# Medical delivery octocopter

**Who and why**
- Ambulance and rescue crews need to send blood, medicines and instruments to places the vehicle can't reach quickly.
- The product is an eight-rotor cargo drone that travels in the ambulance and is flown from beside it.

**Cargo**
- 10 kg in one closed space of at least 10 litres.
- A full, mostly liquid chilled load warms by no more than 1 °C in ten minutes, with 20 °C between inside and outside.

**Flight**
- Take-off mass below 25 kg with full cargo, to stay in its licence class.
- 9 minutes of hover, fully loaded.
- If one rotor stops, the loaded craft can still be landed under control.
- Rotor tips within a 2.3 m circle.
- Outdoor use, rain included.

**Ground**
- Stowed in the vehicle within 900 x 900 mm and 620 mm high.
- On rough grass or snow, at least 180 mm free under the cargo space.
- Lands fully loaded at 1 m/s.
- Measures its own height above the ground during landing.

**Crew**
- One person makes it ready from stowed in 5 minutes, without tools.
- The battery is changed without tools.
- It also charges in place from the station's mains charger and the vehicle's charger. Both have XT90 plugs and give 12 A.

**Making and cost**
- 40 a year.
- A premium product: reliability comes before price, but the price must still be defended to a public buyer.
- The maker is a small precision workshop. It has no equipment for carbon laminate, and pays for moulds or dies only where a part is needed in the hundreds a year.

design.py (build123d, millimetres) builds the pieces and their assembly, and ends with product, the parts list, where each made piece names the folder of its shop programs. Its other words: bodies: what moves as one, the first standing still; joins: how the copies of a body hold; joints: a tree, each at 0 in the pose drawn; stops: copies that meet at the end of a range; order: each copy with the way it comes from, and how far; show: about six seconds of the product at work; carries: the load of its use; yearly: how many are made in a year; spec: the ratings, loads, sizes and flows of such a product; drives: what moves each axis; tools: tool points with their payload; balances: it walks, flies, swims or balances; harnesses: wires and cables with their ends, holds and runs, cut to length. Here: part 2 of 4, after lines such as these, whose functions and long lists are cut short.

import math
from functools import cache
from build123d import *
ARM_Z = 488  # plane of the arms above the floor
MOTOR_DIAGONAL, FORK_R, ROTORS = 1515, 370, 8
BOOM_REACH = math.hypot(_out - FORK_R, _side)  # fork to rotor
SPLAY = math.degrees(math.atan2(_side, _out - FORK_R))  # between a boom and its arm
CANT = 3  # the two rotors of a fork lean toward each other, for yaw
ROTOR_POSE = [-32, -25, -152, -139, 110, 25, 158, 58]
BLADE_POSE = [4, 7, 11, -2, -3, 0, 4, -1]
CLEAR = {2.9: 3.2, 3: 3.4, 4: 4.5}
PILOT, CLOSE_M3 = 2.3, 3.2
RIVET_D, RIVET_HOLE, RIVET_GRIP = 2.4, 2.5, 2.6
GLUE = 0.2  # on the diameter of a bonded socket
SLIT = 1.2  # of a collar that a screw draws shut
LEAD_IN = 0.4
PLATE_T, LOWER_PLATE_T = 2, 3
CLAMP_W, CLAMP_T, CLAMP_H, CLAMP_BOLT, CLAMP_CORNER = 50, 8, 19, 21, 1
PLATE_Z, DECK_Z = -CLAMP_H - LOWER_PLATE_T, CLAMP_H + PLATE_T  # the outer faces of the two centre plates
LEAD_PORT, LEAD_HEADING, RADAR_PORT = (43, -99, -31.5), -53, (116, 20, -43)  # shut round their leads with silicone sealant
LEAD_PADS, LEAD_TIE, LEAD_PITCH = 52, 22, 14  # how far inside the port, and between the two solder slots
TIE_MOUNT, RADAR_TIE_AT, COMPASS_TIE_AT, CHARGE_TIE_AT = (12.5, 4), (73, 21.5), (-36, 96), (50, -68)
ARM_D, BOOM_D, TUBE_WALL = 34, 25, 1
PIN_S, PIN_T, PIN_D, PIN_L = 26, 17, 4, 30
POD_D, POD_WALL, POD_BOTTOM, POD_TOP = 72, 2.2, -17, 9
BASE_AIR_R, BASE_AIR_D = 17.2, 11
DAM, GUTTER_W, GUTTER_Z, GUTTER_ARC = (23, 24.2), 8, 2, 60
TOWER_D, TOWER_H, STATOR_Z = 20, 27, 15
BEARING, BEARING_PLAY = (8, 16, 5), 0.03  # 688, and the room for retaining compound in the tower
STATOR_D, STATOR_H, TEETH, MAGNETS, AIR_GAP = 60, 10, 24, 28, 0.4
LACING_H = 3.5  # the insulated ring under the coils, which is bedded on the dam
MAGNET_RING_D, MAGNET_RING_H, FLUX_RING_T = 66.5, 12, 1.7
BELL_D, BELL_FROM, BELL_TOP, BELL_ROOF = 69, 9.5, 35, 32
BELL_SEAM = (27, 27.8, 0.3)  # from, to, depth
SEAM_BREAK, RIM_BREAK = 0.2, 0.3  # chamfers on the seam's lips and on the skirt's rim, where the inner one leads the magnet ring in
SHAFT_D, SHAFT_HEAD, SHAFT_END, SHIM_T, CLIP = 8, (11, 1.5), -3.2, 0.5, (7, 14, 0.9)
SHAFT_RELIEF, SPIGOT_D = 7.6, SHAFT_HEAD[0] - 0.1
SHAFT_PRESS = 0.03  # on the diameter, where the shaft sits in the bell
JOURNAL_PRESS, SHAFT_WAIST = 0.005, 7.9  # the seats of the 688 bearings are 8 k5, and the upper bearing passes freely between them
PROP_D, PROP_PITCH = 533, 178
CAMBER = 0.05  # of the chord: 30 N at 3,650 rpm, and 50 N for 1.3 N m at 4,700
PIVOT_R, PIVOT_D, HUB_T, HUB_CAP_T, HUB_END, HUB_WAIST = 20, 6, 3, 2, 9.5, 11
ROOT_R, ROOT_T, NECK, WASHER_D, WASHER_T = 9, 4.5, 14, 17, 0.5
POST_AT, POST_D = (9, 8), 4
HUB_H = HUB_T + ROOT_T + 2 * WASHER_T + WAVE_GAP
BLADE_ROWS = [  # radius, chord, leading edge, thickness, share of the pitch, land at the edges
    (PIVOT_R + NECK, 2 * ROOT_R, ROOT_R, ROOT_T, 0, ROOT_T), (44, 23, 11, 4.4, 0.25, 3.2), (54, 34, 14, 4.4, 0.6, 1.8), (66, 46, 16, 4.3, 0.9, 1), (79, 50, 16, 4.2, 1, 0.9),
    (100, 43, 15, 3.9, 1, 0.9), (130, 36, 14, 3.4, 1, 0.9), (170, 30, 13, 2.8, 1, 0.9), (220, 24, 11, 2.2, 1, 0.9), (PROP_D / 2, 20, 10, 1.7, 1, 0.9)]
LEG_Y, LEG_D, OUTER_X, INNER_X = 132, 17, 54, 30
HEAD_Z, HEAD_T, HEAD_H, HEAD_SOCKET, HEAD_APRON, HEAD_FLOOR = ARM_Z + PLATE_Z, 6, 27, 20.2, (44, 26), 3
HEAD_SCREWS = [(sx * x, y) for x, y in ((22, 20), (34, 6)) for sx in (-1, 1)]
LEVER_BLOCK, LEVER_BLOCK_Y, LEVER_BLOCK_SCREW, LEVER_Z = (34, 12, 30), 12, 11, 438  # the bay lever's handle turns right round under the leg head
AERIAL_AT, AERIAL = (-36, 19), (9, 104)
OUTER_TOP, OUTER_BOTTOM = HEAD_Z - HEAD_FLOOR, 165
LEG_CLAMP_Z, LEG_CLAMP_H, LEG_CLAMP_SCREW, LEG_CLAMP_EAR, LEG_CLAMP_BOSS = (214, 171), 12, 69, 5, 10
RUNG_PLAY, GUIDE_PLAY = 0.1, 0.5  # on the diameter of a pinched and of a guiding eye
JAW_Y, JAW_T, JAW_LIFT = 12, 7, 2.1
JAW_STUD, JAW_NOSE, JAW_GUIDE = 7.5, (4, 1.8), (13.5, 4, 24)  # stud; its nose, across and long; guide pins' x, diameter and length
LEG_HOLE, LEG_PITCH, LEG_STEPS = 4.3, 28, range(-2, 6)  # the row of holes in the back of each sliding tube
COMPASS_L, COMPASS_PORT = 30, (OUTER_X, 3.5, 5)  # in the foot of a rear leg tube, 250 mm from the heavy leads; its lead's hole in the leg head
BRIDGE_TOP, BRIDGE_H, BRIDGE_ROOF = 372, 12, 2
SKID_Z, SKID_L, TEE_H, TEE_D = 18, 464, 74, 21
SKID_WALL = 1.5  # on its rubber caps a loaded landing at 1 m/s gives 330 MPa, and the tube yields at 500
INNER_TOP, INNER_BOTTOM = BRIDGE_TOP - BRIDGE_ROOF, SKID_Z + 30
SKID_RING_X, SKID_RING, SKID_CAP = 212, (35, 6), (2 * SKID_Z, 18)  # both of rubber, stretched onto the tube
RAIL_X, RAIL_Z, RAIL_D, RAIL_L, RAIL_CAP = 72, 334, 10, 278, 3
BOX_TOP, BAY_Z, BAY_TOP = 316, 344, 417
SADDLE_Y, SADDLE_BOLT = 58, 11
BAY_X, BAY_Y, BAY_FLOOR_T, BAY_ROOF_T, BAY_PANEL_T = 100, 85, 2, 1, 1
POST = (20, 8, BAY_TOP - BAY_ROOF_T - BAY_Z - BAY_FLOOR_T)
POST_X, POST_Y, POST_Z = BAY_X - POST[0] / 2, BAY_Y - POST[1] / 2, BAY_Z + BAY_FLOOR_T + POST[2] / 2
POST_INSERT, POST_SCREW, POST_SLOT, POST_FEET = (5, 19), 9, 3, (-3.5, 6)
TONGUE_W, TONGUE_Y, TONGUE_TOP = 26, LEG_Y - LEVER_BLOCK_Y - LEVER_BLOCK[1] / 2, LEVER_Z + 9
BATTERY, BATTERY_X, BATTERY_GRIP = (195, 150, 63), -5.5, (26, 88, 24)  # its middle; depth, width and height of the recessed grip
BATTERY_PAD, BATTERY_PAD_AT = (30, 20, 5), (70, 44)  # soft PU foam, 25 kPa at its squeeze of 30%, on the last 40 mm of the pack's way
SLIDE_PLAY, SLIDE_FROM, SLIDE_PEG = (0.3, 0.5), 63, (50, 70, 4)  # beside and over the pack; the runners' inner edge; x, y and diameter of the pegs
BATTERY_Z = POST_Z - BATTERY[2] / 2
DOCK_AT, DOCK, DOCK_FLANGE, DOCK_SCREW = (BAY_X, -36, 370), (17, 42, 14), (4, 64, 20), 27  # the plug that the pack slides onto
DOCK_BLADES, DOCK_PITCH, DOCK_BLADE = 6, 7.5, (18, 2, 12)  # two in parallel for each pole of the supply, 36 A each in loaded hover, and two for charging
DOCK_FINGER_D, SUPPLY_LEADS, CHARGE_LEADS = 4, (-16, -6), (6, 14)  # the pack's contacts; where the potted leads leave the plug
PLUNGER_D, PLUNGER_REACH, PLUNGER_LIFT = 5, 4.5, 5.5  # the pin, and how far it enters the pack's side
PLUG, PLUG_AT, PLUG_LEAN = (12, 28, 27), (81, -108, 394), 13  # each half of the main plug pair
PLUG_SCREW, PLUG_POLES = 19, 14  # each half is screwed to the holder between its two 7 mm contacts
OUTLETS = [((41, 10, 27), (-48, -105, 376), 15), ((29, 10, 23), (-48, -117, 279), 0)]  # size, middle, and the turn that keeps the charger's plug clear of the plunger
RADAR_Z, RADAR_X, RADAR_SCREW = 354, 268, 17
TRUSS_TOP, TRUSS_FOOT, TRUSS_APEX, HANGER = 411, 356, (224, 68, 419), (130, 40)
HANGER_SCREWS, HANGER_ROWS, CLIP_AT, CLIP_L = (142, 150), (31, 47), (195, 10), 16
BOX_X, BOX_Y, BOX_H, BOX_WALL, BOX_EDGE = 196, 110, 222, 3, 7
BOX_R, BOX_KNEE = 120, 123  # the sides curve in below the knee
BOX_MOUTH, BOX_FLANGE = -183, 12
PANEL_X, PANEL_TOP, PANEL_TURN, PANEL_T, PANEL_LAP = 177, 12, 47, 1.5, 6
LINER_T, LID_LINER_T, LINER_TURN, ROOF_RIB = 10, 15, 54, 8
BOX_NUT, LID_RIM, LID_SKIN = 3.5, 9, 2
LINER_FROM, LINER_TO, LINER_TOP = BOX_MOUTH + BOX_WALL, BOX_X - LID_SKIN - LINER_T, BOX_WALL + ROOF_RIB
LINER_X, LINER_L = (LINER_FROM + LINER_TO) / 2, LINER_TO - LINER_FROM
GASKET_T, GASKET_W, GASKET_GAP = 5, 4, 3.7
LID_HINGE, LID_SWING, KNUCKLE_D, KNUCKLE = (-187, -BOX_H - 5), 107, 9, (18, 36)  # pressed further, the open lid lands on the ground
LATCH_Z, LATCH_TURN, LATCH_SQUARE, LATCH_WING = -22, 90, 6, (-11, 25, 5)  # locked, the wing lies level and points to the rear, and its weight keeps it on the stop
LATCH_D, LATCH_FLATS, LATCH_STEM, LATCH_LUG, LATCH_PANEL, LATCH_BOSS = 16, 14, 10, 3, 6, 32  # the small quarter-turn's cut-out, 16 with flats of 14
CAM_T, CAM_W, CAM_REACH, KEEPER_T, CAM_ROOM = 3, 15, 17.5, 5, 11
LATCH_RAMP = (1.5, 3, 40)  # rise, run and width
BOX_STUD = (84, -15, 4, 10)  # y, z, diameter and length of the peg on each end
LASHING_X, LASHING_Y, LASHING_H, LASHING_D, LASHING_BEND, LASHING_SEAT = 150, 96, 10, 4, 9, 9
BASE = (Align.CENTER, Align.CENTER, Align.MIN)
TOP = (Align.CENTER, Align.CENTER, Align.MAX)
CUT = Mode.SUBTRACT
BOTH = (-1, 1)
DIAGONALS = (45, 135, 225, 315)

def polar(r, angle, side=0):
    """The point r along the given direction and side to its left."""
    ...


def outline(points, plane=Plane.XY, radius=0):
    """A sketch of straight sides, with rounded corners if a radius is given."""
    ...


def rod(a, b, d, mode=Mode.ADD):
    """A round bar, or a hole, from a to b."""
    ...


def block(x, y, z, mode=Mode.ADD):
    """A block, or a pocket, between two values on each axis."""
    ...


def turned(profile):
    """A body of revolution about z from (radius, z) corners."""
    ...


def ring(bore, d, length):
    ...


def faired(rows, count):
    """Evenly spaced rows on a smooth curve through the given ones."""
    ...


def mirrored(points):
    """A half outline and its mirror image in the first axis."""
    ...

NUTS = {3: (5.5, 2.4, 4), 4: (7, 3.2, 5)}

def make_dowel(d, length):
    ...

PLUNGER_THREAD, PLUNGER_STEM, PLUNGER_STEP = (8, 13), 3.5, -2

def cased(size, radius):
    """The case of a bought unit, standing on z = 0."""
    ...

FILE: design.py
def make_winding():
    """A coil on each tooth, and the laced and varnished ring that joins them, with the lug that the leads leave"""
    inner = STATOR_D / 2 - 8.6
    with BuildPart() as coil:
        with BuildSketch(Plane.YZ.offset(inner)):
            with Locations((0, STATOR_H / 2)):
                SlotOverall(STATOR_H + 6, 5.2, rotation=90)
                Rectangle(2.4, STATOR_H, mode=CUT)
        extrude(amount=7)
    with BuildPart() as part:
        revolve(outline([(inner - 3, -LACING_H), (DAM[1] + 0.4, -LACING_H), (DAM[1] + 0.4, -1), (inner - 0.6, -1), (inner - 0.6, 0), (inner - 3, 0)], Plane.XZ), Axis.Z)
        block((-5, 5), (2 - BASE_AIR_R, 2 - inner), (-LACING_H, -1))
        with PolarLocations(0, TEETH):
            add(coil.part)
    return part.part


def make_magnet_ring():
    """Steel flux ring with its magnets"""
    with BuildPart() as part:
        with BuildSketch():
            Circle(MAGNET_RING_D / 2 - 0.03)
            Circle(MAGNET_RING_D / 2 - FLUX_RING_T, mode=CUT)
            with PolarLocations(STATOR_D / 2 + AIR_GAP + 1, MAGNETS):
                Rectangle(2, 5.6)
        extrude(amount=MAGNET_RING_H)
    return part.part


MAGNET_Z = STATOR_Z + (STATOR_H - MAGNET_RING_H) / 2
BELL_MOUTH = [(MAGNET_RING_D / 2, BELL_FROM + RIM_BREAK), (MAGNET_RING_D / 2 + RIM_BREAK, BELL_FROM)]
BELL_RIM = [(BELL_D / 2 - RIM_BREAK, BELL_FROM), (BELL_D / 2, BELL_FROM + RIM_BREAK)]
BELL_GROOVE = [(BELL_D / 2 - deep, z + s * wide) for s, z in zip(BOTH, BELL_SEAM) for deep, wide in ((BELL_SEAM[2], 0), (SEAM_BREAK, 0), (0, SEAM_BREAK))[::s]]
BELL_CROWN = [(BELL_D / 2, BELL_TOP - 4), (BELL_D / 2 - 0.6, BELL_TOP - 2.3), (BELL_D / 2 - 2.2, BELL_TOP - 1.2), (PIVOT_R + 5, BELL_TOP)]
BELL_LAND, BELL_PAD, BELL_NOSE = MAGNET_RING_D / 2 - 1, (PIVOT_R + 3.5, BELL_TOP - 5), 5.2


def make_bell():
    seat, bore = MAGNET_RING_D / 2, SHAFT_D / 2
    with BuildPart() as part:
        revolve(outline([*BELL_RIM, *BELL_GROOVE, *BELL_CROWN, (bore + LEAD_IN, BELL_TOP), (bore, BELL_TOP - LEAD_IN), (bore, TOWER_H), (BELL_NOSE, TOWER_H), (BELL_NOSE, BELL_PAD[1]), BELL_PAD,
                         (BELL_PAD[0], BELL_ROOF), (BELL_LAND, BELL_ROOF), (BELL_LAND, MAGNET_Z + MAGNET_RING_H), (seat, MAGNET_Z + MAGNET_RING_H), *BELL_MOUTH], Plane.XZ), Axis.Z)
        with PolarLocations(PIVOT_R, 2):
            Cylinder(1.5, 2 * BELL_TOP, mode=CUT)
    return part.part


def make_fan():
    """Centrifugal impeller under the bell's roof, 55 Pa in hover. Its vanes run from over the stator's hub to 3 mm short of the wall, where the air turns down"""
    eye, inner, tip = 13.5, BELL_PAD[0] + 0.5, BELL_LAND - 3
    pad, hub, coils = (z - BELL_ROOF for z in (BELL_PAD[1] - 0.2, STATOR_Z + STATOR_H + 1.2, STATOR_Z + STATOR_H + 3.7))
    with BuildPart() as vane:
        extrude(outline([(eye, pad), (inner, pad), (inner, -1), (tip, -1), (tip, coils), (20.5, coils), (20, hub), (eye, hub)], Plane.XZ), 0.5, both=True)
    with BuildPart() as part:
        revolve(outline([(inner - 0.2, 0), (BELL_LAND - 0.3, 0), (BELL_LAND - 0.3, -1), (inner - 0.2, -1)], Plane.XZ), Axis.Z)
        revolve(outline([(eye - 1, pad), (eye + 2, pad), (eye + 2, pad - 1), (eye - 1, pad - 1)], Plane.XZ), Axis.Z)
        with PolarLocations(0, 14):
            add(vane.part)
    return part.part


SHAFT_GROOVE, SHAFT_SEAT = (-SHIM_T - CLIP[2] - 0.05, -SHIM_T), (TOWER_H + 1, BELL_TOP - 1)
JOURNAL_R = (SHAFT_D + JOURNAL_PRESS) / 2
SHAFT_GROUND = [(JOURNAL_R, BEARING[2] + 0.5), (SHAFT_WAIST / 2, BEARING[2] + 1.5), (SHAFT_WAIST / 2, TOWER_H - BEARING[2] - 1.5), (JOURNAL_R, TOWER_H - BEARING[2] - 0.5),
                (JOURNAL_R, SHAFT_SEAT[0] - 0.5), ((SHAFT_D + SHAFT_PRESS) / 2, SHAFT_SEAT[0])]


def make_shaft():
    r, high = JOURNAL_R, SHAFT_HEAD[1]
    return turned([(0, SHAFT_END), (r - 0.5, SHAFT_END), (r, SHAFT_END + 0.5), (r, SHAFT_GROOVE[0]), (CLIP[0] / 2, SHAFT_GROOVE[0]), (CLIP[0] / 2, SHAFT_GROOVE[1]), (r, SHAFT_GROOVE[1]),
                   *SHAFT_GROUND, (SHAFT_GROUND[-1][0], SHAFT_SEAT[1]), (SHAFT_RELIEF / 2, SHAFT_SEAT[1]),
                   (SHAFT_RELIEF / 2, BELL_TOP), (SPIGOT_D / 2, BELL_TOP), (SPIGOT_D / 2, BELL_TOP + high), (0, BELL_TOP + high)])


# ---- Propeller
HUB_POSTS = [(sx * POST_AT[0], sy * POST_AT[1]) for sx in BOTH for sy in BOTH]


def hub_outline():
    with BuildSketch() as sketch:
        RectangleRounded(2 * (PIVOT_R + HUB_END), 2 * HUB_WAIST, HUB_END)
        with GridLocations(0, 2 * HUB_WAIST + 3, 1, 2):
            Circle(5, mode=CUT)
    return sketch.sketch


def make_hub():
    with BuildPart() as part:
        extrude(hub_outline(), HUB_T)
        with Locations(*HUB_POSTS):
            Cylinder(POST_D / 2, HUB_H, align=BASE)
        with PolarLocations(PIVOT_R, 2):
            Cylinder(PIVOT_D / 2, HUB_H, align=BASE)
            Hole(CLOSE_M3 / 2)
        Hole(SHAFT_HEAD[0] / 2)
    return part.part


def make_hub_cap():
    with BuildPart() as part:
        extrude(hub_outline(), HUB_CAP_T)
        with PolarLocations(PIVOT_R, 2):
            Hole(CLEAR[3] / 2)
        Hole(4)
    return part.part


BLADE_SECTIONS = [(r - PIVOT_R, chord, lead, thick, share * PROP_PITCH / (2 * math.pi * r), edge, share * CAMBER * chord) for r, chord, lead, thick, share, edge in faired(BLADE_ROWS, 26)]


def camber_line(hand, x, chord, lead, slope, arch, stations):
    """Points of a section's middle line, at shares of the chord from the leading edge."""
    return [Vector(x, hand * (lead - u * chord), (lead - u * chord) * slope + 4 * arch * u * (1 - u)) for u in stations]


def blade_section(hand, x, chord, lead, thick, slope, edge, arch):
    """A cambered section with a small land at each edge; the leading edge points to hand * y."""
    stations = (0, 0.06, 0.18, 0.35, 0.55, 0.78, 1)
    fullness = (0, 0.55, 0.9, 1, 0.82, 0.45, 0)
    middle = camber_line(hand, x, chord, lead, slope, arch, stations)
    upper, lower = ([p + (0, 0, s * edge / 2 + (thick - edge) * f * share) for p, f in zip(middle, fullness)] for s, share in ((1, 0.9), (-1, -0.1)))
    return Wire([Edge.make_spline(upper, parameters=list(stations)), Edge.make_line(upper[-1], lower[-1]), Edge.make_spline(lower[::-1], parameters=[1 - u for u in stations[::-1]]), Edge.make_line(lower[0], upper[0])])


def make_blade(hand):
    """Along x from its pivot; hand 1 turns anticlockwise seen from above."""
    sections = [blade_section(hand, *row) for row in BLADE_SECTIONS]
    with BuildPart() as part:
        with BuildSketch():
            Circle(ROOT_R)
            Rectangle(NECK, 2 * ROOT_R, align=(Align.MIN, Align.CENTER))
            Circle(PIVOT_D / 2 + 0.1, mode=CUT)
        extrude(amount=ROOT_T / 2, both=True)
        add(Solid.make_loft(sections), clean=False)
    return part.part


def make_ccw_blade():
    return make_blade(1)


def make_cw_blade():
    return make_blade(-1)


# ---- Legs; +y points to the middle of the craft
def head_outline(more=0, plane=Plane.XY):
    with BuildSketch(plane) as sketch:
        SlotCenterToCenter(2 * OUTER_X, HEAD_SOCKET + 2 * more)
        Rectangle(2 * (HEAD_APRON[0] + more), HEAD_APRON[1] + more, align=(Align.CENTER, Align.MIN))
        fillet([v for v in sketch.vertices() if abs(v.X) < OUTER_X - 1], 5.5)
    return sketch.sketch


HEAD_RIVET = HEAD_H - 8


def make_leg_head():
    with BuildPart() as part:
        extrude(head_outline(), -HEAD_T)
        for s in BOTH:
            rod((s * OUTER_X, 0, 0), (s * OUTER_X, 0, -HEAD_H), HEAD_SOCKET)
            rod((s * OUTER_X, 0, -HEAD_FLOOR), (s * OUTER_X, 0, -HEAD_H), LEG_D + GLUE, CUT)
            rod((s * OUTER_X, 0, -HEAD_RIVET), (s * OUTER_X, HEAD_SOCKET, -HEAD_RIVET), RIVET_HOLE, CUT)
        for points, d in ((HEAD_SCREWS, 4), ([(s * LEVER_BLOCK_SCREW, LEVER_BLOCK_Y) for s in BOTH], 3), ([AERIAL_AT], 6), ([COMPASS_PORT[:2]], COMPASS_PORT[2])):
            with Locations(*points):
                Hole(d / 2)
    return part.part


def make_lever_block():
    lever = LEVER_Z - HEAD_Z + HEAD_T
    with BuildPart() as part:
        Box(*LEVER_BLOCK, align=TOP)
        fillet(part.edges().filter_by(Axis.Z), 2)
        with Locations(Plane.XY.offset(-LEVER_BLOCK[2]).rotated((180, 0, 0))), GridLocations(2 * LEVER_BLOCK_SCREW, 0, 2, 1):
            CounterBoreHole(CLEAR[3] / 2, 3.25, LEVER_BLOCK[2] - 11)
        rod((0, -LEVER_BLOCK[1], lever), (0, LEVER_BLOCK[1], lever), CLEAR[4], CUT)
        # two shallow recesses at the top of its face
        with BuildSketch(Plane.XZ.offset(LEVER_BLOCK[1] / 2)):
            with Locations((0, -4.5)), GridLocations(16, 0, 2, 1):
                SlotOverall(12, 5)
        extrude(amount=-1, mode=CUT)
    return part.part


def make_outer_leg():
    rivet, bolt = HEAD_Z - HEAD_RIVET - OUTER_BOTTOM, RAIL_Z - OUTER_BOTTOM
    with BuildPart() as part:
        add(ring(LEG_D - 2 * TUBE_WALL, LEG_D, OUTER_TOP - OUTER_BOTTOM))
        rod((0, 0, rivet), (0, LEG_D, rivet), RIVET_HOLE, CUT)
        rod((0, -LEG_D, bolt), (0, LEG_D, bolt), CLOSE_M3, CUT)
    return part.part


LEG_HOLES = [LEG_CLAMP_Z[0] - INNER_BOTTOM + k * LEG_PITCH for k in LEG_STEPS]


def make_inner_leg():
    with BuildPart() as part:
        add(ring(LEG_D - 2 * TUBE_WALL, LEG_D, INNER_TOP - INNER_BOTTOM))
        for z in LEG_HOLES:
            rod((0, 0, z), (0, LEG_D, z), LEG_HOLE, CUT)
    return part.part


def make_compass():
    return make_dowel(LEG_D - 2 * TUBE_WALL - GLUE, COMPASS_L)


def make_skid():
    return ring(LEG_D - 2 * SKID_WALL, LEG_D, SKID_L)


def rung_outline():
    with BuildSketch() as sketch:
        RectangleRounded(2 * LEG_CLAMP_SCREW + 8, 2 * LEG_CLAMP_EAR, 1)
        Rectangle(2 * INNER_X, 2 * LEG_CLAMP_BOSS)
        with GridLocations(INNER_X + OUTER_X, 0, 2, 1):
            SlotCenterToCenter(OUTER_X - INNER_X, LEG_D + 5)
        fillet([v for v in sketch.vertices() if round(abs(v.Y), 2) in (LEG_CLAMP_EAR, LEG_CLAMP_BOSS) and abs(v.X) < LEG_CLAMP_SCREW], 3)
    return sketch.sketch


def rung_blank():
    """A rung of the leg: its slit ends pinch the outer tubes, and its inner eyes guide the sliding ones."""
    with BuildPart() as part:
        with BuildSketch():
            add(rung_outline())
            for x, more in ((INNER_X, GUIDE_PLAY), (OUTER_X, RUNG_PLAY)):
                with GridLocations(2 * x, 0, 2, 1):
                    Circle((LEG_D + more) / 2, mode=CUT)
            with GridLocations(2 * OUTER_X + 20, 0, 2, 1):
                Rectangle(20, SLIT, mode=CUT)
        extrude(amount=LEG_CLAMP_H / 2, both=True)
        for s in BOTH:
            rod((s * LEG_CLAMP_SCREW, LEG_D, 0), (s * LEG_CLAMP_SCREW, -LEG_D, 0), CLEAR[3], CUT)
    return part.part


JAW_PLAY = 0.2  # on the diameter of its studs and guide pins


def make_leg_clamp():
    """The upper rung. The lever passes through it into the jaw, whose guide pins and studs slide in it."""
    with BuildPart() as part:
        add(rung_blank())
        rod((0, -LEG_D, 0), (0, LEG_D, 0), CLEAR[4], CUT)
        for s in BOTH:
            rod((s * JAW_GUIDE[0], -LEG_D, 0), (s * JAW_GUIDE[0], LEG_D, 0), JAW_GUIDE[1] + JAW_PLAY, CUT)
            rod((s * INNER_X, 0, 0), (s * INNER_X, LEG_D, 0), JAW_STUD + JAW_PLAY, CUT)
    return part.part


def jaw_outline():
    with BuildSketch() as sketch:
        SlotCenterToCenter(2 * INNER_X, LEG_CLAMP_H - 1)
    return sketch.sketch


def make_leg_jaw():
    """Behind the rung, its studs toward +z. Their noses lock into a hole of each sliding tube, which then bears 1,000 N,
    and their shoulders press the tubes into the eyes. Three turns of the lever free them"""
    shoulder, (nose, long) = JAW_Y - LEG_D / 2, JAW_NOSE
    with BuildPart() as part:
        extrude(jaw_outline(), -JAW_T)
        with GridLocations(2 * INNER_X, 0, 2, 1):
            Cylinder(JAW_STUD / 2, shoulder, align=BASE)
            Cylinder(nose / 2, shoulder + long, align=BASE)
        chamfer(part.edges().group_by(Axis.Z)[-1], LEAD_IN)
        with GridLocations(2 * JAW_GUIDE[0], 0, 2, 1):
            Hole(JAW_GUIDE[1] / 2)
        Hole(2)
    return part.part


def make_guide_rung():
    with BuildPart() as part:
        add(rung_blank())
        rod((0, -LEG_D, 0), (0, LEG_D, 0), 5, CUT)
        with GridLocations(2 * JAW_GUIDE[0], 2 * LEG_CLAMP_BOSS, 2, 2):
            Box(1, 1.6, LEG_CLAMP_H, mode=CUT)
    return part.part


def make_bridge():
    with BuildPart() as part:
        with BuildSketch():
            with GridLocations(2 * INNER_X, 0, 2, 1):
                Circle(LEG_D / 2 + 1.8)
            Rectangle(2 * INNER_X, LEG_D)
        extrude(amount=-BRIDGE_H)
        chamfer(part.edges().group_by(Axis.Z)[-1], 0.8)
        with Locations((0, 0, -BRIDGE_ROOF)):
            with GridLocations(2 * INNER_X, 0, 2, 1):
                Cylinder((LEG_D + GLUE) / 2, BRIDGE_H, align=TOP, mode=CUT)
            Box(2 * INNER_X - LEG_D - 5, LEG_D - 4, BRIDGE_H, align=TOP, mode=CUT)
    return part.part


def make_tee():
    r = TEE_D / 2
    with BuildPart() as part:
        revolve(outline([(0, 0), (r, 0), (r, TEE_H - 8), (r + 1.5, TEE_H - 6), (r + 1.5, TEE_H), (0, TEE_H)], Plane.XZ), Axis.Z)
        rod((-18, 0, 0), (18, 0, 0), TEE_D + 2)
        rod((-18, 0, 0), (18, 0, 0), LEG_D + GLUE, CUT)
        rod((0, 0, INNER_BOTTOM - SKID_Z), (0, 0, TEE_H), LEG_D + GLUE, CUT)
        rod((0, 0, 0), (0, 0, TEE_H), LEG_D - 5, CUT)
    return part.part


def make_skid_ring():
    return ring(LEG_D - 0.4, *SKID_RING)


def make_skid_cap():
    d, long = SKID_CAP
    with BuildPart() as part:
        Cylinder(d / 2, long, align=BASE)
        fillet(part.edges().sort_by(Axis.Z)[-1], 9)
        Cylinder(LEG_D / 2 - 0.2, SKID_L / 2 - SKID_RING_X - SKID_RING[1], align=BASE, mode=CUT)
        Hole(1.5)
    return part.part


RAIL_EYE_D, RAIL_CLAMP_H = 22, RAIL_D + 5
RAIL_PAD_W, RAIL_CLAMP_FRONT = 7, 12  # the seat of the bolt's head
RAIL_CLAMP_BACK = 15  # behind the leg, where the rail bears, the bracket is solid from the nut's seat to the socket's mouth


def make_rail_clamp():
    """An eye for the leg along z, and beside it a socket for the rail along y."""
    x, end = RAIL_X - OUTER_X, LEG_Y - RAIL_L / 2
    with BuildPart() as part:
        with BuildSketch():
            Circle(RAIL_EYE_D / 2)
            Rectangle(RAIL_PAD_W, RAIL_CLAMP_FRONT, align=(Align.CENTER, Align.MAX))
            Rectangle(x, 16, align=(Align.MIN, Align.CENTER))
            with Locations((x, 0)):
                Rectangle(x + RAIL_PAD_W, RAIL_CLAMP_BACK, align=(Align.MAX, Align.MIN))
        extrude(amount=RAIL_CLAMP_H / 2, both=True)
        rod((x, end - RAIL_CAP, 0), (x, RAIL_CLAMP_BACK, 0), RAIL_CLAMP_H)
        Hole((LEG_D + GLUE) / 2)
        rod((x, end, 0), (x, RAIL_CLAMP_BACK, 0), RAIL_D + 0.2, CUT)
        rod((x, end - RAIL_CAP, 0), (x, end, 0), CLEAR[4], CUT)
        rod((0, -LEG_D, 0), (0, LEG_D, 0), CLOSE_M3, CUT)
    return part.part


RAIL_TAP = 12


def make_rail():
    r, h = RAIL_D / 2, RAIL_L / 2
    return turned(mirrored([(0, h - RAIL_TAP - 4), (1.65, h - RAIL_TAP - 3), (1.65, h - RAIL_TAP), (2, h - RAIL_TAP), (2, h), (r, h)]))


def make_saddle():
    """Between bay and box; its bolt draws the slit shut on the rail"""
    with BuildPart() as part:
        block((-9, SADDLE_BOLT + 6), (-8, 8), (BOX_TOP - RAIL_Z, BAY_Z - RAIL_Z))
        fillet(part.edges().filter_by(Axis.Z), 3)
        rod((0, -8, 0), (0, 8, 0), RAIL_D + 0.1, CUT)
        block((0, SADDLE_BOLT + 6), (-8, 8), (-SLIT / 2, SLIT / 2), CUT)
        with Locations((SADDLE_BOLT, 0)):
            Hole(CLEAR[4] / 2)
    return part.part


def make_aerial():
    r, long = AERIAL[0] / 2, AERIAL[1]
    return turned([(0, HEAD_T + 4), (3, HEAD_T + 4), (3, 0), (r + 1, 0), (r + 1, -24), (r, -28), (r - 1, 1 - long), (r - 2, -long), (0, -long)])


def make_outlet(size):
    """A shrouded socket with its mouth toward -x."""
    with BuildPart() as part:
        Box(*size)
        fillet(part.edges().filter_by(Axis.X), 2)
        for s in BOTH:
            rod((-size[0] / 2, 0, s * size[2] / 5), (10 - size[0] / 2, 0, s * size[2] / 5), 4.5, CUT)
    return part.part


def make_outlet_holder(outlet):
    """A band round the leg, and behind it a second one round a socket."""
    size, at, turn = outlet
    reach = LEG_Y + at[1] - (OUTER_X + at[0]) * math.tan(math.radians(turn))
    with BuildPart() as part:
        with BuildSketch():
            Circle(LEG_D / 2 + 1.2)
            Rectangle(5, LEG_D / 2 + 3, align=(Align.CENTER, Align.MAX))
            Rectangle(12, reach, align=(Align.CENTER, Align.MIN))
        extrude(amount=7.5, both=True)
        with Locations(Pos(0, reach) * Rot(0, 0, turn)):
            Box(13, size[1] + 3, size[2] + 3)
            Box(20, size[1] + GLUE, size[2] + GLUE, mode=CUT)
        Hole((LEG_D + GLUE) / 2)
    return part.part


def make_upper_holder():
    return make_outlet_holder(OUTLETS[0])


def make_lower_holder():
    return make_outlet_holder(OUTLETS[1])


# ---- Battery bay
POSTS = [(sx * POST_X, sy * POST_Y) for sy in BOTH for sx in BOTH]
POST_SCREWS = [(x + math.copysign(1, x) * u, y) for x, y in POSTS for u in POST_FEET]
SADDLE_BOLTS = [(sx * (RAIL_X + SADDLE_BOLT), sy * SADDLE_Y) for sx in BOTH for sy in BOTH]


def bay_windows():
    with BuildSketch() as sketch:
        with GridLocations(74, 62, 2, 2):
            RectangleRounded(62, 50, 10)
    return sketch.sketch


def make_bay_floor():
    with BuildPart() as part:
        with BuildSketch():
            RectangleRounded(2 * BAY_X, 2 * BAY_Y + 4, 3)
        extrude(amount=BAY_FLOOR_T)
        extrude(bay_windows(), BAY_FLOOR_T, mode=CUT)
        for points, d in ((POST_SCREWS, CLEAR[3]), (SADDLE_BOLTS, CLEAR[4])):
            with Locations(*points):
                Hole(d / 2)
        with BuildSketch():
            with GridLocations(2 * SLIDE_PEG[0], 2 * SLIDE_PEG[1], 2, 2):
                SlotCenterToCenter(1.5, SLIDE_PEG[2] + 0.2)
        extrude(amount=BAY_FLOOR_T, mode=CUT)
    return part.part


def make_battery_pad():
    with BuildPart() as part:
        with BuildSketch():
            SlotOverall(*BATTERY_PAD[:2])
        extrude(amount=BATTERY_PAD[2])
    return part.part


def make_pack_guide():
    """Two angle runners on which the pack slides, with a lead-in at each end. Pegged to the bay's floor, and shut in by posts and roof"""
    high, back, side = POST[2] - 0.1, POST_Y - POST[1] / 2 - 0.1, BATTERY[1] / 2 + SLIDE_PLAY[0]
    under = (POST[2] - BATTERY[2]) / 2
    over, end = under + BATTERY[2] + SLIDE_PLAY[1], BAY_X - POST[0] - 0.4
    with BuildPart() as part:
        block((-BAY_X, BAY_X), (SLIDE_FROM, back), (0, high))
        block((-BAY_X, BAY_X), (SLIDE_FROM, side), (under, over), CUT)
        block((-BAY_X, BAY_X), (SLIDE_FROM, back), (under + 7.5, over - 7.5), CUT)
        for s in BOTH:
            for z, way_out in ((under, -1), (over, 1)):
                extrude(outline([(s * (BAY_X - 6), z), (s * BAY_X, z), (s * BAY_X, z + 1.5 * way_out)], Plane.XZ), side, dir=(0, 1, 0), mode=CUT)
            extrude(outline([(s * (BAY_X - 4), side), (s * BAY_X, side), (s * BAY_X, side + 0.7)], Plane.XY.offset(under)), over - under, mode=CUT)
            rod((s * SLIDE_PEG[0], SLIDE_PEG[1], 0), (s * SLIDE_PEG[0], SLIDE_PEG[1], 0.2 - BAY_FLOOR_T), SLIDE_PEG[2])
        for x in (2.5 - end, 0, end - 2.5):
            block((x - 2.5, x + 2.5), (side + 0.8, POST_Y - BAY_PANEL_T / 2 - 0.1), (0, high))
    return part.part


ROOF_BEND, ROOF_CORNER, CLINCH_HOLE = 1.5, 2, 5.4


def make_bay_roof():
    """A plate with a tongue bent up at each side, which the leg's upper lever clamps."""
    t, top, nut = BAY_ROOF_T, TONGUE_TOP - BAY_TOP + BAY_ROOF_T, LEVER_Z - BAY_TOP + BAY_ROOF_T
    with BuildPart() as part:
        with BuildSketch(Plane.YZ) as section:
            Polygon((-TONGUE_Y, top), (-TONGUE_Y, 0), (TONGUE_Y, 0), (TONGUE_Y, top), (TONGUE_Y - t, top), (TONGUE_Y - t, t), (t - TONGUE_Y, t), (t - TONGUE_Y, top), align=None)
            fillet(section.vertices().group_by(Axis.Y)[1], ROOF_BEND)
            fillet(section.vertices().group_by(Axis.Y)[0], ROOF_BEND + t)
        extrude(amount=TONGUE_W / 2, both=True)
        with BuildSketch():
            RectangleRounded(2 * BAY_X, 2 * BAY_Y, ROOF_CORNER)
        extrude(amount=t)
        with Locations(*POST_SCREWS):
            Hole(CLEAR[3] / 2)
        rod((0, -TONGUE_Y, nut), (0, TONGUE_Y, nut), CLINCH_HOLE, CUT)
    return part.part


def post_blank():
    """Corner post; the side panel's slot faces -x."""
    wide, _, high = POST
    with BuildPart() as part:
        Box(*POST)
        chamfer(part.edges().filter_by(Axis.Z), 0.6)
        block((-wide / 2, POST_SLOT - wide / 2), (-BAY_PANEL_T / 2 - 0.1, BAY_PANEL_T / 2 + 0.1), (-high, high), CUT)
        for s in BOTH:
            for x in POST_FEET:
                rod((x, 0, s * high / 2), (x, 0, s * (high / 2 - 9.5)), PILOT, CUT)
    return part.part


def make_bay_post():
    """It fits at the three plain corners."""
    wide, thick, _ = POST
    with BuildPart() as part:
        add(post_blank())
        for s in BOTH:
            rod((wide / 2, 0, s * POST_SCREW), (wide / 2 - 11, 0, s * POST_SCREW), PILOT, CUT)
            rod((POST_INSERT[0], -thick, s * POST_INSERT[1]), (POST_INSERT[0], thick, s * POST_INSERT[1]), 5, CUT)
    return part.part


def make_bay_panel():
    with BuildPart() as part:
        with BuildSketch():
            Rectangle(2 * (BAY_X - POST[0] + POST_SLOT) - 0.4, POST[2] - 0.2)
        extrude(amount=BAY_PANEL_T)
    return part.part


def make_battery():
    """The pack: a grip with a lip for four fingers in one end, shrouded contacts in the other, and a steel-bushed hole in its side for the plunger."""
    end, (deep, wide, high) = BATTERY[0] / 2, BATTERY_GRIP
    x, z = -POST_X - POST_INSERT[0] - BATTERY_X, POST_Z - POST_INSERT[1] - BATTERY_Z
    with BuildPart() as part:
        Box(*BATTERY, align=BASE)
        fillet(part.edges(), 3)
        block((-end, deep - end), (-wide / 2, wide / 2), (14, 14 + high), CUT)
        block((5 - end, deep - end), (-wide / 2, wide / 2), (14, BATTERY[2] - 9), CUT)
        rod((x, -BATTERY[1] / 2, z), (x, PLUNGER_REACH + 1 - BATTERY[1] / 2, z), PLUNGER_D + 0.8, CUT)
        with Locations((end, DOCK_AT[1], DOCK_AT[2] - BATTERY_Z)), GridLocations(0, DOCK_PITCH, 1, DOCK_BLADES):
            Box(2 * (DOCK_BLADE[0] - 2), DOCK_BLADE[1] + 1, DOCK_BLADE[2] + 2, mode=CUT)
            with Locations((-DOCK_BLADE[0] / 2, 0)), GridLocations(0, DOCK_BLADE[1] + DOCK_FINGER_D, 1, 2):
                Cylinder(DOCK_FINGER_D / 2, DOCK_BLADE[2] - 2)  # sprung contact fingers, as the blade parts them
    return part.part


def make_dock():
    """Panel plug with its blades toward -x, and its leads potted into the body behind the flange"""
    with BuildPart() as part:
        Box(*DOCK, align=(Align.MIN, Align.CENTER, Align.CENTER))
        Box(*DOCK_FLANGE, align=(Align.MAX, Align.CENTER, Align.CENTER))
        with Locations((-DOCK_FLANGE[0], 0)), GridLocations(0, DOCK_PITCH, 1, DOCK_BLADES):
            Box(*DOCK_BLADE, align=(Align.MAX, Align.CENTER, Align.CENTER))
        chamfer(part.edges().group_by(Axis.X)[0], 0.6)
        for s in BOTH:
            rod((0, s * DOCK_SCREW, 0), (-DOCK_FLANGE[0], s * DOCK_SCREW, 0), CLEAR[3], CUT)
    return part.part


LATCH_T, HOLDER_T = 6, 4


def make_battery_latch():
    """The post at the bay's mouth, turned like the others: a block on its +y face carries the plunger, and goes on as a horn that leads the pack in."""
    (x, z), face = (POST_INSERT[0], -POST_INSERT[1]), POST[1] / 2
    horn = [(-8, LATCH_T), (-8, -1), (4, -1), (4, 0), (22, 0), (22, -6), (27, -3), (27, LATCH_T)]
    with BuildPart() as part:
        add(post_blank())
        extrude(outline([(x + u, face + v) for u, v in horn], Plane.XY.offset(z)), 10, both=True)
        block((x, x + 8), (-face, face), (z - 6, z + 10))
        extrude(outline([(x + 4, face), (x + 4, -face), (x + 8, -face), (x + 22, face - 6), (x + 22, face)], Plane.XY.offset(z - 10)), 4)
        rod((x, -face, z), (x, face + LATCH_T, z), PLUNGER_THREAD[0] + 1, CUT)
    return part.part


def make_plug_half(male):
    with BuildPart() as part:
        add(cased(PLUG, 3))
        Box(PLUG[0] - 4 - male * GLUE, PLUG[1] - 4 - male * GLUE, 10, align=TOP if male else BASE, mode=Mode.ADD if male else CUT)
        rod((-PLUG[0], 0, PLUG_SCREW), (PLUG[0], 0, PLUG_SCREW), CLEAR[2.9], CUT)
    return part.part


def make_plug_holder():
    """On the front post. Both halves of the main plug are screwed to its cheek, so that they can't part. The origin is on its own screw"""
    x, y, z = PLUG_AT[0] - POST_X - POST_INSERT[0], PLUG_AT[1] + BAY_Y, PLUG_AT[2] - POST_Z - POST_INSERT[1]
    plug, cheek, half = Pos(x, 0, z) * Rot(0, PLUG_LEAN, 0), 8.5, PLUG_SCREW + 4
    with BuildPart() as bracket:
        block((-PLUG[0] / 2 - cheek, -PLUG[0] / 2), (y - 4, 0), (-half, half))
        block((-PLUG[0] / 2 - cheek, -PLUG[0] / 2), (y - 4, -8), (8 - half, half - 8), CUT)
        for s in BOTH:
            rod((-PLUG[0] / 2 - cheek, y, s * PLUG_SCREW), (0, y, s * PLUG_SCREW), PILOT, CUT)
    with BuildPart() as part:
        extrude(outline([(5, -12), (5, 10), (x - 5, z + half), (x - 14, z + 5 - half)], Plane.XZ, 2), HOLDER_T)
        flank = -POST_INSERT[0] - POST[0] / 2 - 0.2
        block((flank - 3, flank), (-HOLDER_T, 3), (-16, 12))  # lip against turning
        with Locations(plug):
            add(bracket.part)
        rod((0, -HOLDER_T, 0), (0, 0, 0), CLEAR[4], CUT)
    return part.part


# ---- Radar outrigger
TRUSS_PAD = 4
DOCK_RIB, DOCK_BOSS_L = (16, 8, 6), 10  # a rib takes the pack's push from the dock plug to the posts: depth at the plug and at the posts, thickness

HANGER_BOLTS = [(x, s * y) for s in BOTH for y in HANGER_ROWS for x in HANGER_SCREWS]
CLIP_BOLTS = [(CLIP_AT[0] + sx * CLIP_L / 4, sy * CLIP_AT[1]) for sx in BOTH for sy in BOTH]


def make_truss():
    """A space frame on the bay's right-hand posts. The origin lies between them, on the radar plate."""
    def node(x, y, z):
        return Vector(x - BAY_X, y, z - RADAR_Z)

    def chord(s, x):
        a, b = node(BAY_X + 2, s * POST_Y, TRUSS_TOP), node(TRUSS_APEX[0], s * TRUSS_APEX[1], TRUSS_APEX[2])
        return a + (b - a) * ((x - BAY_X - 2) / (TRUSS_APEX[0] - BAY_X - 2))

    apex, mid, tip = TRUSS_APEX[0], POST_Z - RADAR_Z, RADAR_X - BAY_X
    with BuildPart() as part:
        block((0, TRUSS_PAD), (-POST_Y, POST_Y), (mid - 2, mid + 6))
        for y in (DOCK_AT[1] - DOCK_SCREW, DOCK_SCREW - DOCK_AT[1]):
            block((BATTERY_X + BATTERY[0] / 2 + 0.2 - BAY_X, 0), (y - 4, y + 4), (mid, mid + 6))  # end stop of the pack
        # frame for the dock plug
        with Locations(node(*DOCK_AT)):
            Box(TRUSS_PAD, DOCK_FLANGE[1] + 4, DOCK_FLANGE[2] + 2, align=(Align.MIN, Align.CENTER, Align.CENTER))
            Box(2 * TRUSS_PAD, DOCK[1] + 0.6, DOCK[2] + 0.6, mode=CUT)
        ridge = [(DOCK_RIB[0], DOCK_AT[1] + s * DOCK_SCREW) for s in BOTH]
        extrude(outline([(0, -POST_Y), (DOCK_RIB[1], -POST_Y), *ridge, (DOCK_RIB[1], POST_Y), (0, POST_Y)], Plane.XY.offset(mid)), DOCK_RIB[2] / 2, both=True)
        for _, y in ridge:
            block((0, DOCK_BOSS_L), (y - TRUSS_PAD / 2, y + TRUSS_PAD / 2), (DOCK_AT[2] - RADAR_Z, mid))  # ties a screw boss to the rib
        for s in BOTH:
            for d, mode in ((7, Mode.ADD), (PILOT, CUT)):
                rod(node(*DOCK_AT) + (0, s * DOCK_SCREW, 0), node(*DOCK_AT) + (DOCK_BOSS_L, s * DOCK_SCREW, 0), d, mode)
        block((tip - 6, tip + 12), (-31, 31), (0, TRUSS_PAD))
        for s in BOTH:
            block((0, TRUSS_PAD), (s * (POST_Y - 12), s * (POST_Y + 4)), (TRUSS_FOOT - RADAR_Z - 6, TRUSS_TOP - RADAR_Z + 5))
            block((HANGER[0] - BAY_X - 4, HANGER_SCREWS[1] - BAY_X + 5), (s * (HANGER_ROWS[0] - 4), s * (HANGER_ROWS[1] + 4)), (0, TRUSS_PAD))
            block((tip + 1, tip + 12), (s * 22, s * 31), (0, 12))
            with Locations(chord(s, apex)):
                Box(12, 10, 11)
            rod(chord(s, BAY_X + 2), chord(s, apex), 6)
            rod(node(BAY_X + 2, s * (POST_Y - 8), TRUSS_FOOT), chord(s, apex - 20), 5)
            rod(chord(s, apex), node(RADAR_X + 6.5, s * 26.5, RADAR_Z + 7), 8)
            rod(chord(s, HANGER[0] + 10), chord(-s, apex - 32), 4 + s * 0.3)
            rod(node(HANGER[0], s * HANGER[1], RADAR_Z), (HANGER[0] - BAY_X, s * HANGER[1], chord(s, HANGER[0]).Z), 4)
            rod(node(BAY_X + 2, s * (POST_Y - 8.5), RADAR_Z + 1.5), node(HANGER[0], s * (HANGER[1] + 1), RADAR_Z + 2.6), 4.5)
        for x in (HANGER[0], apex):
            rod(chord(-1, x), chord(1, x), 5)
        for sy in BOTH:
            for sz in BOTH:
                rod((0, sy * POST_Y, mid + sz * POST_SCREW), (TRUSS_PAD, sy * POST_Y, mid + sz * POST_SCREW), CLEAR[3], CUT)
        with Locations(*((x - BAY_X, y) for x, y in HANGER_BOLTS), (tip, RADAR_SCREW), (tip, -RADAR_SCREW)):
            Cylinder(CLEAR[3] / 2, TRUSS_PAD, align=BASE, mode=CUT)
    return part.part


def make_radar_plate():
    """The origin is over the radar."""
    with BuildPart() as part:
        extrude(outline(mirrored([(x - RADAR_X, y) for x, y in ((290, 18), (280, 31), (178, 31), (160, 52), (124, 52))]), radius=6), PLATE_T)
        with Locations(*((x - RADAR_X, y) for x, y in HANGER_BOLTS + CLIP_BOLTS), (0, RADAR_SCREW), (0, -RADAR_SCREW)):
            Hole(CLEAR[3] / 2)
    return part.part


def make_radar():
    with BuildPart() as part:
        add(turned([(0, 0), (25, 0), (25, -9), (22, -13), (0, -13)]))
        block((4, 20), (-9, 9), (-28, -12))
        with GridLocations(0, 2 * RADAR_SCREW, 1, 2):
            Cylinder(1.5, 8, align=TOP, mode=CUT)
    return part.part


RADAR_CABLE = 4


def make_cable_clip():
    with BuildPart() as part:
        Box(CLIP_L, 2 * CLIP_AT[1] + 9, TRUSS_PAD, align=TOP)
        Box(CLIP_L, 9, RADAR_CABLE + 2, align=TOP)
        Box(CLIP_L, RADAR_CABLE, RADAR_CABLE - 0.2, align=TOP, mode=CUT)
        with GridLocations(CLIP_L / 2, 2 * CLIP_AT[1], 2, 2):
            Hole(CLEAR[3] / 2)
    return part.part


# ---- Cargo box
def box_section(x, inset=0):
    """The box across its length, inset from the outside."""
    y, r, bottom = BOX_Y - inset, BOX_R - inset, inset - BOX_H
    foot = BOX_Y - BOX_R + math.sqrt(r ** 2 - (bottom + BOX_KNEE) ** 2)
    with BuildSketch(Plane.YZ.offset(x)) as sketch:
        with BuildLine():
            Polyline((y, -BOX_KNEE), (y, -inset), (-y, -inset), (-y, -BOX_KNEE))
            RadiusArc((-y, -BOX_KNEE), (-foot, bottom), -r)
            Line((-foot, bottom), (foot, bottom))
            RadiusArc((foot, bottom), (y, -BOX_KNEE), -r)
        make_face()
        levels = sketch.vertices().group_by(Axis.Y)
        fillet(levels[0] + levels[-1], max(BOX_EDGE + 1 - inset, 2))
    return sketch.sketch


def side_strip(side, outer, inner, less=0, top=PANEL_TOP, turn=PANEL_TURN):
    """A strip of the box's curved side between two insets, from top to turn degrees past the knee, shortened at both edges by less."""
    turn -= math.degrees(less / BOX_R)
    with BuildSketch(Plane.YZ) as sketch:
        with BuildLine():
            ends = []
            for inset in (outer, inner):
                arc = [(side * (BOX_Y - BOX_R + u), v - BOX_KNEE) for u, v in (polar(BOX_R - inset, -a) for a in (0, turn / 2, turn))]
                ends.append(((arc[0][0], -top - less), arc[-1]))
                Line(ends[-1][0], arc[0])
                ThreePointArc(*arc)
            for a, b in zip(*ends):
                Line(a, b)
        make_face()
    return sketch.sketch


def end_stud(side):
    y, z, d, long = BOX_STUD
    rod((side * (BOX_X - 1), y, z), (side * (BOX_X + long), y, z), d)


@cache
def box_frame():
    """The box without its panels and lid, before it is parted into four pieces."""
    hinge_x, hinge_z = LID_HINGE
    with BuildPart() as part:
        extrude(box_section(BOX_MOUTH), BOX_X - BOX_MOUTH, dir=(1, 0, 0))
        fillet(part.edges().group_by(Axis.X)[-1], BOX_EDGE)
        extrude(box_section(BOX_MOUTH + BOX_WALL, BOX_WALL), BOX_X - BOX_MOUTH - BOX_WALL - BOX_EDGE, dir=(1, 0, 0), mode=CUT)
        extrude(box_section(0, BOX_EDGE), BOX_X - 2, dir=(1, 0, 0), mode=CUT)
        extrude(box_section(BOX_MOUTH, BOX_FLANGE), BOX_WALL, dir=(1, 0, 0), mode=CUT)
        for s in BOTH:
            # window and rebate for a side panel
            extrude(side_strip(s, -1, PANEL_T, -0.3), PANEL_X + 0.3, both=True, mode=CUT)
            extrude(side_strip(s, -1, BOX_WALL + 1, PANEL_LAP), PANEL_X - PANEL_LAP, both=True, mode=CUT)
            # rib under the hangers, and the lashing rail's boss
            block((s * SADDLE_BOLTS[-1][0] - 2, s * SADDLE_BOLTS[-1][0] + 2), (BOX_WALL - BOX_Y - 0.5, BOX_Y - BOX_WALL + 0.5), (-BOX_WALL - ROOF_RIB, -BOX_WALL - 2))
            block((s * SADDLE_BOLTS[-1][0] - 2, s * SADDLE_BOLTS[-1][0] + 2), (BOX_WALL - BOX_Y + 1, BOX_Y - BOX_WALL - 1), (-BOX_WALL - 2, -2))
            rod((s * LASHING_X, LASHING_Y, -BOX_WALL - ROOF_RIB), (s * LASHING_X, LASHING_Y, -1), 10)
            rod((s * LASHING_X, LASHING_Y, -LASHING_SEAT), (s * LASHING_X, LASHING_Y, 0), LASHING_D + GLUE, CUT)
            # knuckle of the lid's hinge
            rod((hinge_x, s * KNUCKLE[0], hinge_z), (hinge_x, s * KNUCKLE[1], hinge_z), KNUCKLE_D)
            extrude(outline([(hinge_x, hinge_z - KNUCKLE_D / 2 + 0.2), (hinge_x + 9, -BOX_H), (hinge_x + 9, 1 - BOX_H), (BOX_MOUTH, 1 - BOX_H), (BOX_MOUTH, hinge_z + 3), (hinge_x, hinge_z + 3)], Plane.XZ.offset(-s * KNUCKLE[0])), KNUCKLE[1] - KNUCKLE[0], dir=(0, s, 0))
        rod((hinge_x, -BOX_Y, hinge_z), (hinge_x, BOX_Y, hinge_z), 3 + GLUE / 2, CUT)
        end_stud(1)
        # rib that shuts off the room over the roof's liner
        block((LINER_FROM + CAM_ROOM + 1, LINER_FROM + CAM_ROOM + 2.5), (BOX_WALL - BOX_Y - 0.5, BOX_Y - BOX_WALL + 0.5), (-LINER_TOP, -BOX_WALL - 2))
        block((LINER_FROM + CAM_ROOM + 1, LINER_FROM + CAM_ROOM + 2.5), (BOX_WALL - BOX_Y + 0.5, BOX_Y - BOX_WALL - 0.5), (-BOX_WALL - 2, -2.6))
        # keeper, with the ramp on which the latch's cam draws the lid onto its gasket
        (rise, run, wide), back = LATCH_RAMP, BOX_MOUTH + KEEPER_T
        block((BOX_MOUTH, back), (-wide / 2, wide / 2), (-BOX_FLANGE, -2))
        extrude(outline([(back - rise, -BOX_FLANGE), (back, -BOX_FLANGE), (back, run - BOX_FLANGE)], Plane.XZ), wide / 2, both=True, mode=CUT)
        for x, y in SADDLE_BOLTS:
            rod((x, y, -BOX_WALL - ROOF_RIB), (x, y, -1), 16)
            rod((x, y, -BOX_WALL - ROOF_RIB), (x, y, 0), CLEAR[4], CUT)
        with BuildSketch(Plane.XY.offset(-BOX_NUT)):
            with Locations(*SADDLE_BOLTS):
                RegularPolygon(NUTS[4][0] / 2 + 0.15, 6, major_radius=False)
        extrude(amount=-ROOF_RIB, mode=CUT)
    return part.part


def box_middle(gap):
    """The room of roof and floor, whose outer halves lap over both end frames"""
    with BuildPart() as part:
        extrude(box_section(0, -1), PANEL_X + 0.3 - gap, both=True)
        extrude(box_section(0, PANEL_T - gap), BOX_X, both=True, mode=CUT)
        extrude(box_section(0, -1), PANEL_X - PANEL_LAP, both=True)
    return part.part


def box_piece(mode, axis, which):
    with BuildPart() as part:
        add(box_frame())
        add(box_middle(0 if mode == CUT else GLUE / 2), mode=mode)
    return part.solids().sort_by(axis)[which]


def make_box_roof():
    return box_piece(Mode.INTERSECT, Axis.Z, -1)


def make_box_floor():
    return box_piece(Mode.INTERSECT, Axis.Z, 0)


def make_box_end():
    return box_piece(CUT, Axis.X, -1)


def make_box_mouth():
    return box_piece(CUT, Axis.X, 0)


def make_lid():
    (hinge_x, hinge_z), face, tail = LID_HINGE, BOX_MOUTH - GASKET_GAP, 8
    over = math.radians(LID_SWING - 90)
    heel = (-BOX_H - hinge_z - tail * math.sin(over)) / math.cos(over)
    with BuildPart() as part:
        extrude(box_section(-BOX_X), BOX_X + BOX_MOUTH - 0.5, dir=(1, 0, 0))
        fillet(part.edges().group_by(Axis.X)[0], BOX_EDGE)
        extrude(box_section(face, 1.5), GASKET_GAP, dir=(1, 0, 0), mode=CUT)
        extrude(box_section(LID_SKIN - BOX_X, LID_RIM), BOX_X, dir=(1, 0, 0), mode=CUT)
        end_stud(-1)
        # boss, cut-out and seal seat of the latch
        rod((1 - BOX_X, 0, LATCH_Z), (LATCH_PANEL - BOX_X, 0, LATCH_Z), LATCH_BOSS)
        with BuildSketch(Plane.YZ.offset(-BOX_X)):
            with Locations((0, LATCH_Z)):
                Circle(LATCH_D / 2 + 0.15)
                Rectangle(2 * LATCH_D, LATCH_FLATS + 0.2, mode=Mode.INTERSECT)
        extrude(amount=LATCH_PANEL, mode=CUT)
        rod((-BOX_X, 0, LATCH_Z), (1.1 - BOX_X, 0, LATCH_Z), LATCH_D + 4, CUT)
        wide = KNUCKLE[0] - 0.3
        rod((hinge_x, -wide, hinge_z), (hinge_x, wide, hinge_z), KNUCKLE_D)
        block((hinge_x - 3.5, hinge_x + 2), (-wide, wide), (hinge_z, 1.4 - BOX_H))
        block((hinge_x - 2, hinge_x + heel), (-wide, wide), (hinge_z - tail, hinge_z))
        rod((hinge_x, -wide, hinge_z), (hinge_x, wide, hinge_z), 3.3, CUT)
    return part.part


def make_box_panel():
    with BuildPart() as part:
        extrude(side_strip(-1, 0, PANEL_T), PANEL_X, both=True)
    return part.part


def make_side_liner():
    with BuildPart() as part:
        extrude(side_strip(-1, BOX_WALL, BOX_WALL + LINER_T, top=LINER_TOP, turn=LINER_TURN), LINER_L / 2, both=True)
    return part.part


def flat_section(inset):
    """The box's section laid flat, its top edge along x."""
    return Plane.YZ.to_local_coords(box_section(0, inset))


def make_gasket():
    with BuildPart() as part:
        extrude(flat_section(LID_RIM - GASKET_W - 1), GASKET_T, dir=(0, 0, 1))
        extrude(flat_section(LID_RIM - 1), GASKET_T, dir=(0, 0, 1), mode=CUT)
    return part.part


def make_end_liner():
    with BuildPart() as part:
        extrude(flat_section(BOX_EDGE + 0.5), LINER_T, dir=(0, 0, 1))
    return part.part


def make_lid_liner():
    """A plug that reaches through the mouth to the other liners; the latch passes through its notch."""
    with BuildPart() as part:
        extrude(flat_section(BOX_FLANGE + 1), LID_LINER_T, dir=(0, 0, 1))
        with BuildSketch():
            with Locations((0, LATCH_Z + 10)):
                SlotCenterToCenter(20, LATCH_BOSS, rotation=90)
        extrude(amount=LID_LINER_T, mode=CUT)
    return part.part


def make_flat_liner(wide, notch=False):
    with BuildPart() as part:
        with BuildSketch():
            RectangleRounded(LINER_L, wide, 1)
            if notch:
                with Locations((-LINER_L / 2, 0)):
                    RectangleRounded(2 * CAM_ROOM, LATCH_RAMP[2] + 1, 3, mode=CUT)
        extrude(amount=LINER_T)
    return part.part


def make_roof_liner():
    return make_flat_liner(2 * (BOX_Y - BOX_WALL - LINER_T), notch=True)


def make_floor_liner():
    return make_flat_liner(108)


CAM_SEAT = BOX_X + BOX_MOUTH + KEEPER_T  # from the lid's face to the cam


def make_latch_housing():
    """Its head lies on z = 0. The knob's lug runs in the quarter that is cut from its inner end."""
    long, lug = CAM_SEAT - 0.2, LATCH_LUG / 2
    with BuildPart() as part:
        with BuildSketch():
            Circle(LATCH_D / 2)
            Rectangle(LATCH_FLATS, 2 * LATCH_D, mode=Mode.INTERSECT)
        extrude(amount=-long)
        Cylinder(LATCH_D / 2 + 3, 1.5, align=BASE)
        Hole(LATCH_STEM / 2 + 0.05)
        block((-lug, LATCH_D), (lug, -LATCH_D), (-long, LATCH_LUG - long), CUT)
    return part.part


def make_latch_nut():
    with BuildPart() as part:
        with BuildSketch():
            RegularPolygon(9.5, 6, major_radius=False)
            Circle(LATCH_D / 2, mode=CUT)
        extrude(amount=4)
    return part.part


def make_latch_knob():
    """A wing to one side; its stem points to -z, and ends in the stop lug and a square for the cam."""
    start, end, thick = LATCH_WING
    with BuildPart() as part:
        rod((0, 0, 1.6), (0, 0, 2.6), LATCH_D + 2)
        with BuildSketch(Plane.XY.offset(1.6)):
            with Locations((0, (start + end) / 2)):
                SlotOverall(end - start, thick, rotation=90)
        extrude(amount=7.4)
        rod((0, 0, 1.6), (0, 0, -CAM_SEAT), LATCH_STEM)
        block((0, LATCH_FLATS / 2 - 0.1), (-LATCH_LUG / 2, LATCH_LUG / 2), (-CAM_SEAT, LATCH_LUG - CAM_SEAT))
        Box(LATCH_SQUARE, LATCH_SQUARE, CAM_SEAT + CAM_T - 0.3, align=TOP)
        rod((0, 0, -CAM_SEAT - CAM_T), (0, 0, 10 - CAM_SEAT), 4, CUT)
    return part.part


def make_latch_cam():
    with BuildPart() as part:
        with BuildSketch():
            with Locations(((CAM_REACH - CAM_W / 2) / 2, 0)):
                SlotCenterToCenter(CAM_REACH - CAM_W / 2, CAM_W)
            Rectangle(LATCH_SQUARE + 0.2, LATCH_SQUARE + 0.2, mode=CUT)
        extrude(amount=CAM_T)
    return part.part


def make_lashing_rail():
    with BuildPart() as part:
        with BuildLine(Plane.XZ) as path:
            FilletPolyline((-LASHING_X, -LASHING_SEAT), (-LASHING_X, LASHING_H), (LASHING_X, LASHING_H), (LASHING_X, -LASHING_SEAT), radius=LASHING_BEND)
        with BuildSketch(Plane((-LASHING_X, 0, -LASHING_SEAT))):
            Circle(LASHING_D / 2)
        sweep(path=path.line)
    return part.part


# ---- Where the copies stand
TO_X, TO_MINUS_X, TO_Y, TO_MINUS_Y, DOWNWARD = Plane.YZ.location, Rot(0, -90, 0), Rot(-90, 0, 0), Rot(90, 0, 0), Rot(180, 0, 0)  # each turns a piece's z that way
BODY = Pos(0, 0, ARM_Z)
ARMS = [BODY * Rot(0, 0, a) for a in DIAGONALS]
SIDES = [s for _ in ARMS for s in BOTH]  # 1: the left boom of its fork, whose rotor turns anticlockwise
BOOMS = [arm * Pos(FORK_R, 0, 0) * Rot(0, 0, s * SPLAY) for arm in ARMS for s in BOTH]
FOLDS = [boom * Pos(PIN_S, s * PIN_T, 0) for boom, s in zip(BOOMS, SIDES)]
HINGE_ENDS = [boom * Pos(PIN_S, 0, 0) * Rot(90 - 90 * s, 0, 0) * TO_X for boom, s in zip(BOOMS, SIDES)]
PODS = [boom * Pos(BOOM_REACH, 0, 0) * Rot(s * CANT, 0, 0) for boom, s in zip(BOOMS, SIDES)]
MOTORS = [pod * Pos(0, 0, POD_TOP) for pod in PODS]
BEARINGS = [motor * Pos(0, 0, z) for motor in MOTORS for z in (0, TOWER_H - BEARING[2])]
BELLS = [motor * Rot(0, 0, a) for motor, a in zip(MOTORS, ROTOR_POSE)]
HUBS = [bell * Pos(0, 0, BELL_TOP) for bell in BELLS]
PIVOTS = [hub * Rot(0, 0, a) * Pos(PIVOT_R, 0, 0) for hub in HUBS for a in (0, 180)]
BLADE_ANGLES = [s * a for a in BLADE_POSE for s in (-1, 1)]
BLADES = [pivot * Pos(0, 0, HUB_T + WASHER_T + ROOT_T / 2) * Rot(0, 0, a) for pivot, a in zip(PIVOTS, BLADE_ANGLES)]
LEGS = [Rot(0, 0, a) * Pos(0, -LEG_Y, 0) for a in (0, 180)]
RUNGS = [leg * Pos(0, 0, z) for leg in LEGS for z in LEG_CLAMP_Z]
RAIL_CLAMPS = [leg * Pos(s * OUTER_X, 0, RAIL_Z) * Rot(0, 90 - 90 * s, 0) for leg in LEGS for s in BOTH]
SKID_ENDS = [leg * Pos(s * SKID_RING_X, 0, SKID_Z) * Rot(0, 90 * s, 0) for leg in LEGS for s in BOTH]
FEED = BODY * Pos(LEAD_PORT) * Rot(0, 0, LEAD_HEADING)
FEED_TIE = FEED * Pos(-LEAD_TIE, 0, PLATE_Z - LEAD_PORT[2])
RADAR_TIE = BODY * Pos(*RADAR_TIE_AT, -CLAMP_H)
COMPASS_TIE = BODY * Pos(*COMPASS_TIE_AT, -CLAMP_H) * Rot(0, 0, -65)
CHARGE_TIE = Pos(*CHARGE_TIE_AT, BAY_Z) * Rot(0, 0, 90) * DOWNWARD
COMPASS = LEGS[1] * Pos(OUTER_X, 0, OUTER_BOTTOM)
JAWS = [rung * Pos(0, JAW_Y, 0) * TO_MINUS_Y for rung in RUNGS[::2]]
OUTLET_PLACES = [Pos(middle) * Rot(0, 0, turn) for _, middle, turn in OUTLETS]
MAIN_PLUG = Pos(PLUG_AT) * Rot(0, PLUG_LEAN, 0)
PLUNGER = Pos(-POST_X - POST_INSERT[0], -BAY_Y - LATCH_T, POST_Z - POST_INSERT[1]) * TO_MINUS_Y
POST_PLACES = [Pos(x, y, POST_Z) * Rot(0, 0, 180 * (x < 0)) for x, y in POSTS]
PLUG_HOLDER = Pos(POST_X + POST_INSERT[0], -BAY_Y, POST_Z + POST_INSERT[1])
LEVERS = {"Bay lever": 16, "Leg lever": 30}  # length of thread
CARGO = Pos(0, 0, BOX_TOP)
LID_LATCH = CARGO * Pos(-BOX_X, 0, LATCH_Z) * TO_MINUS_X
CAM_DEPTH = CAM_SEAT + CAM_T


def at(frame, x=0, y=0, z=0):
    """A point of a frame in the product's coordinates."""
    return [round(v, 4) for v in (frame * Pos(x, y, z)).position]
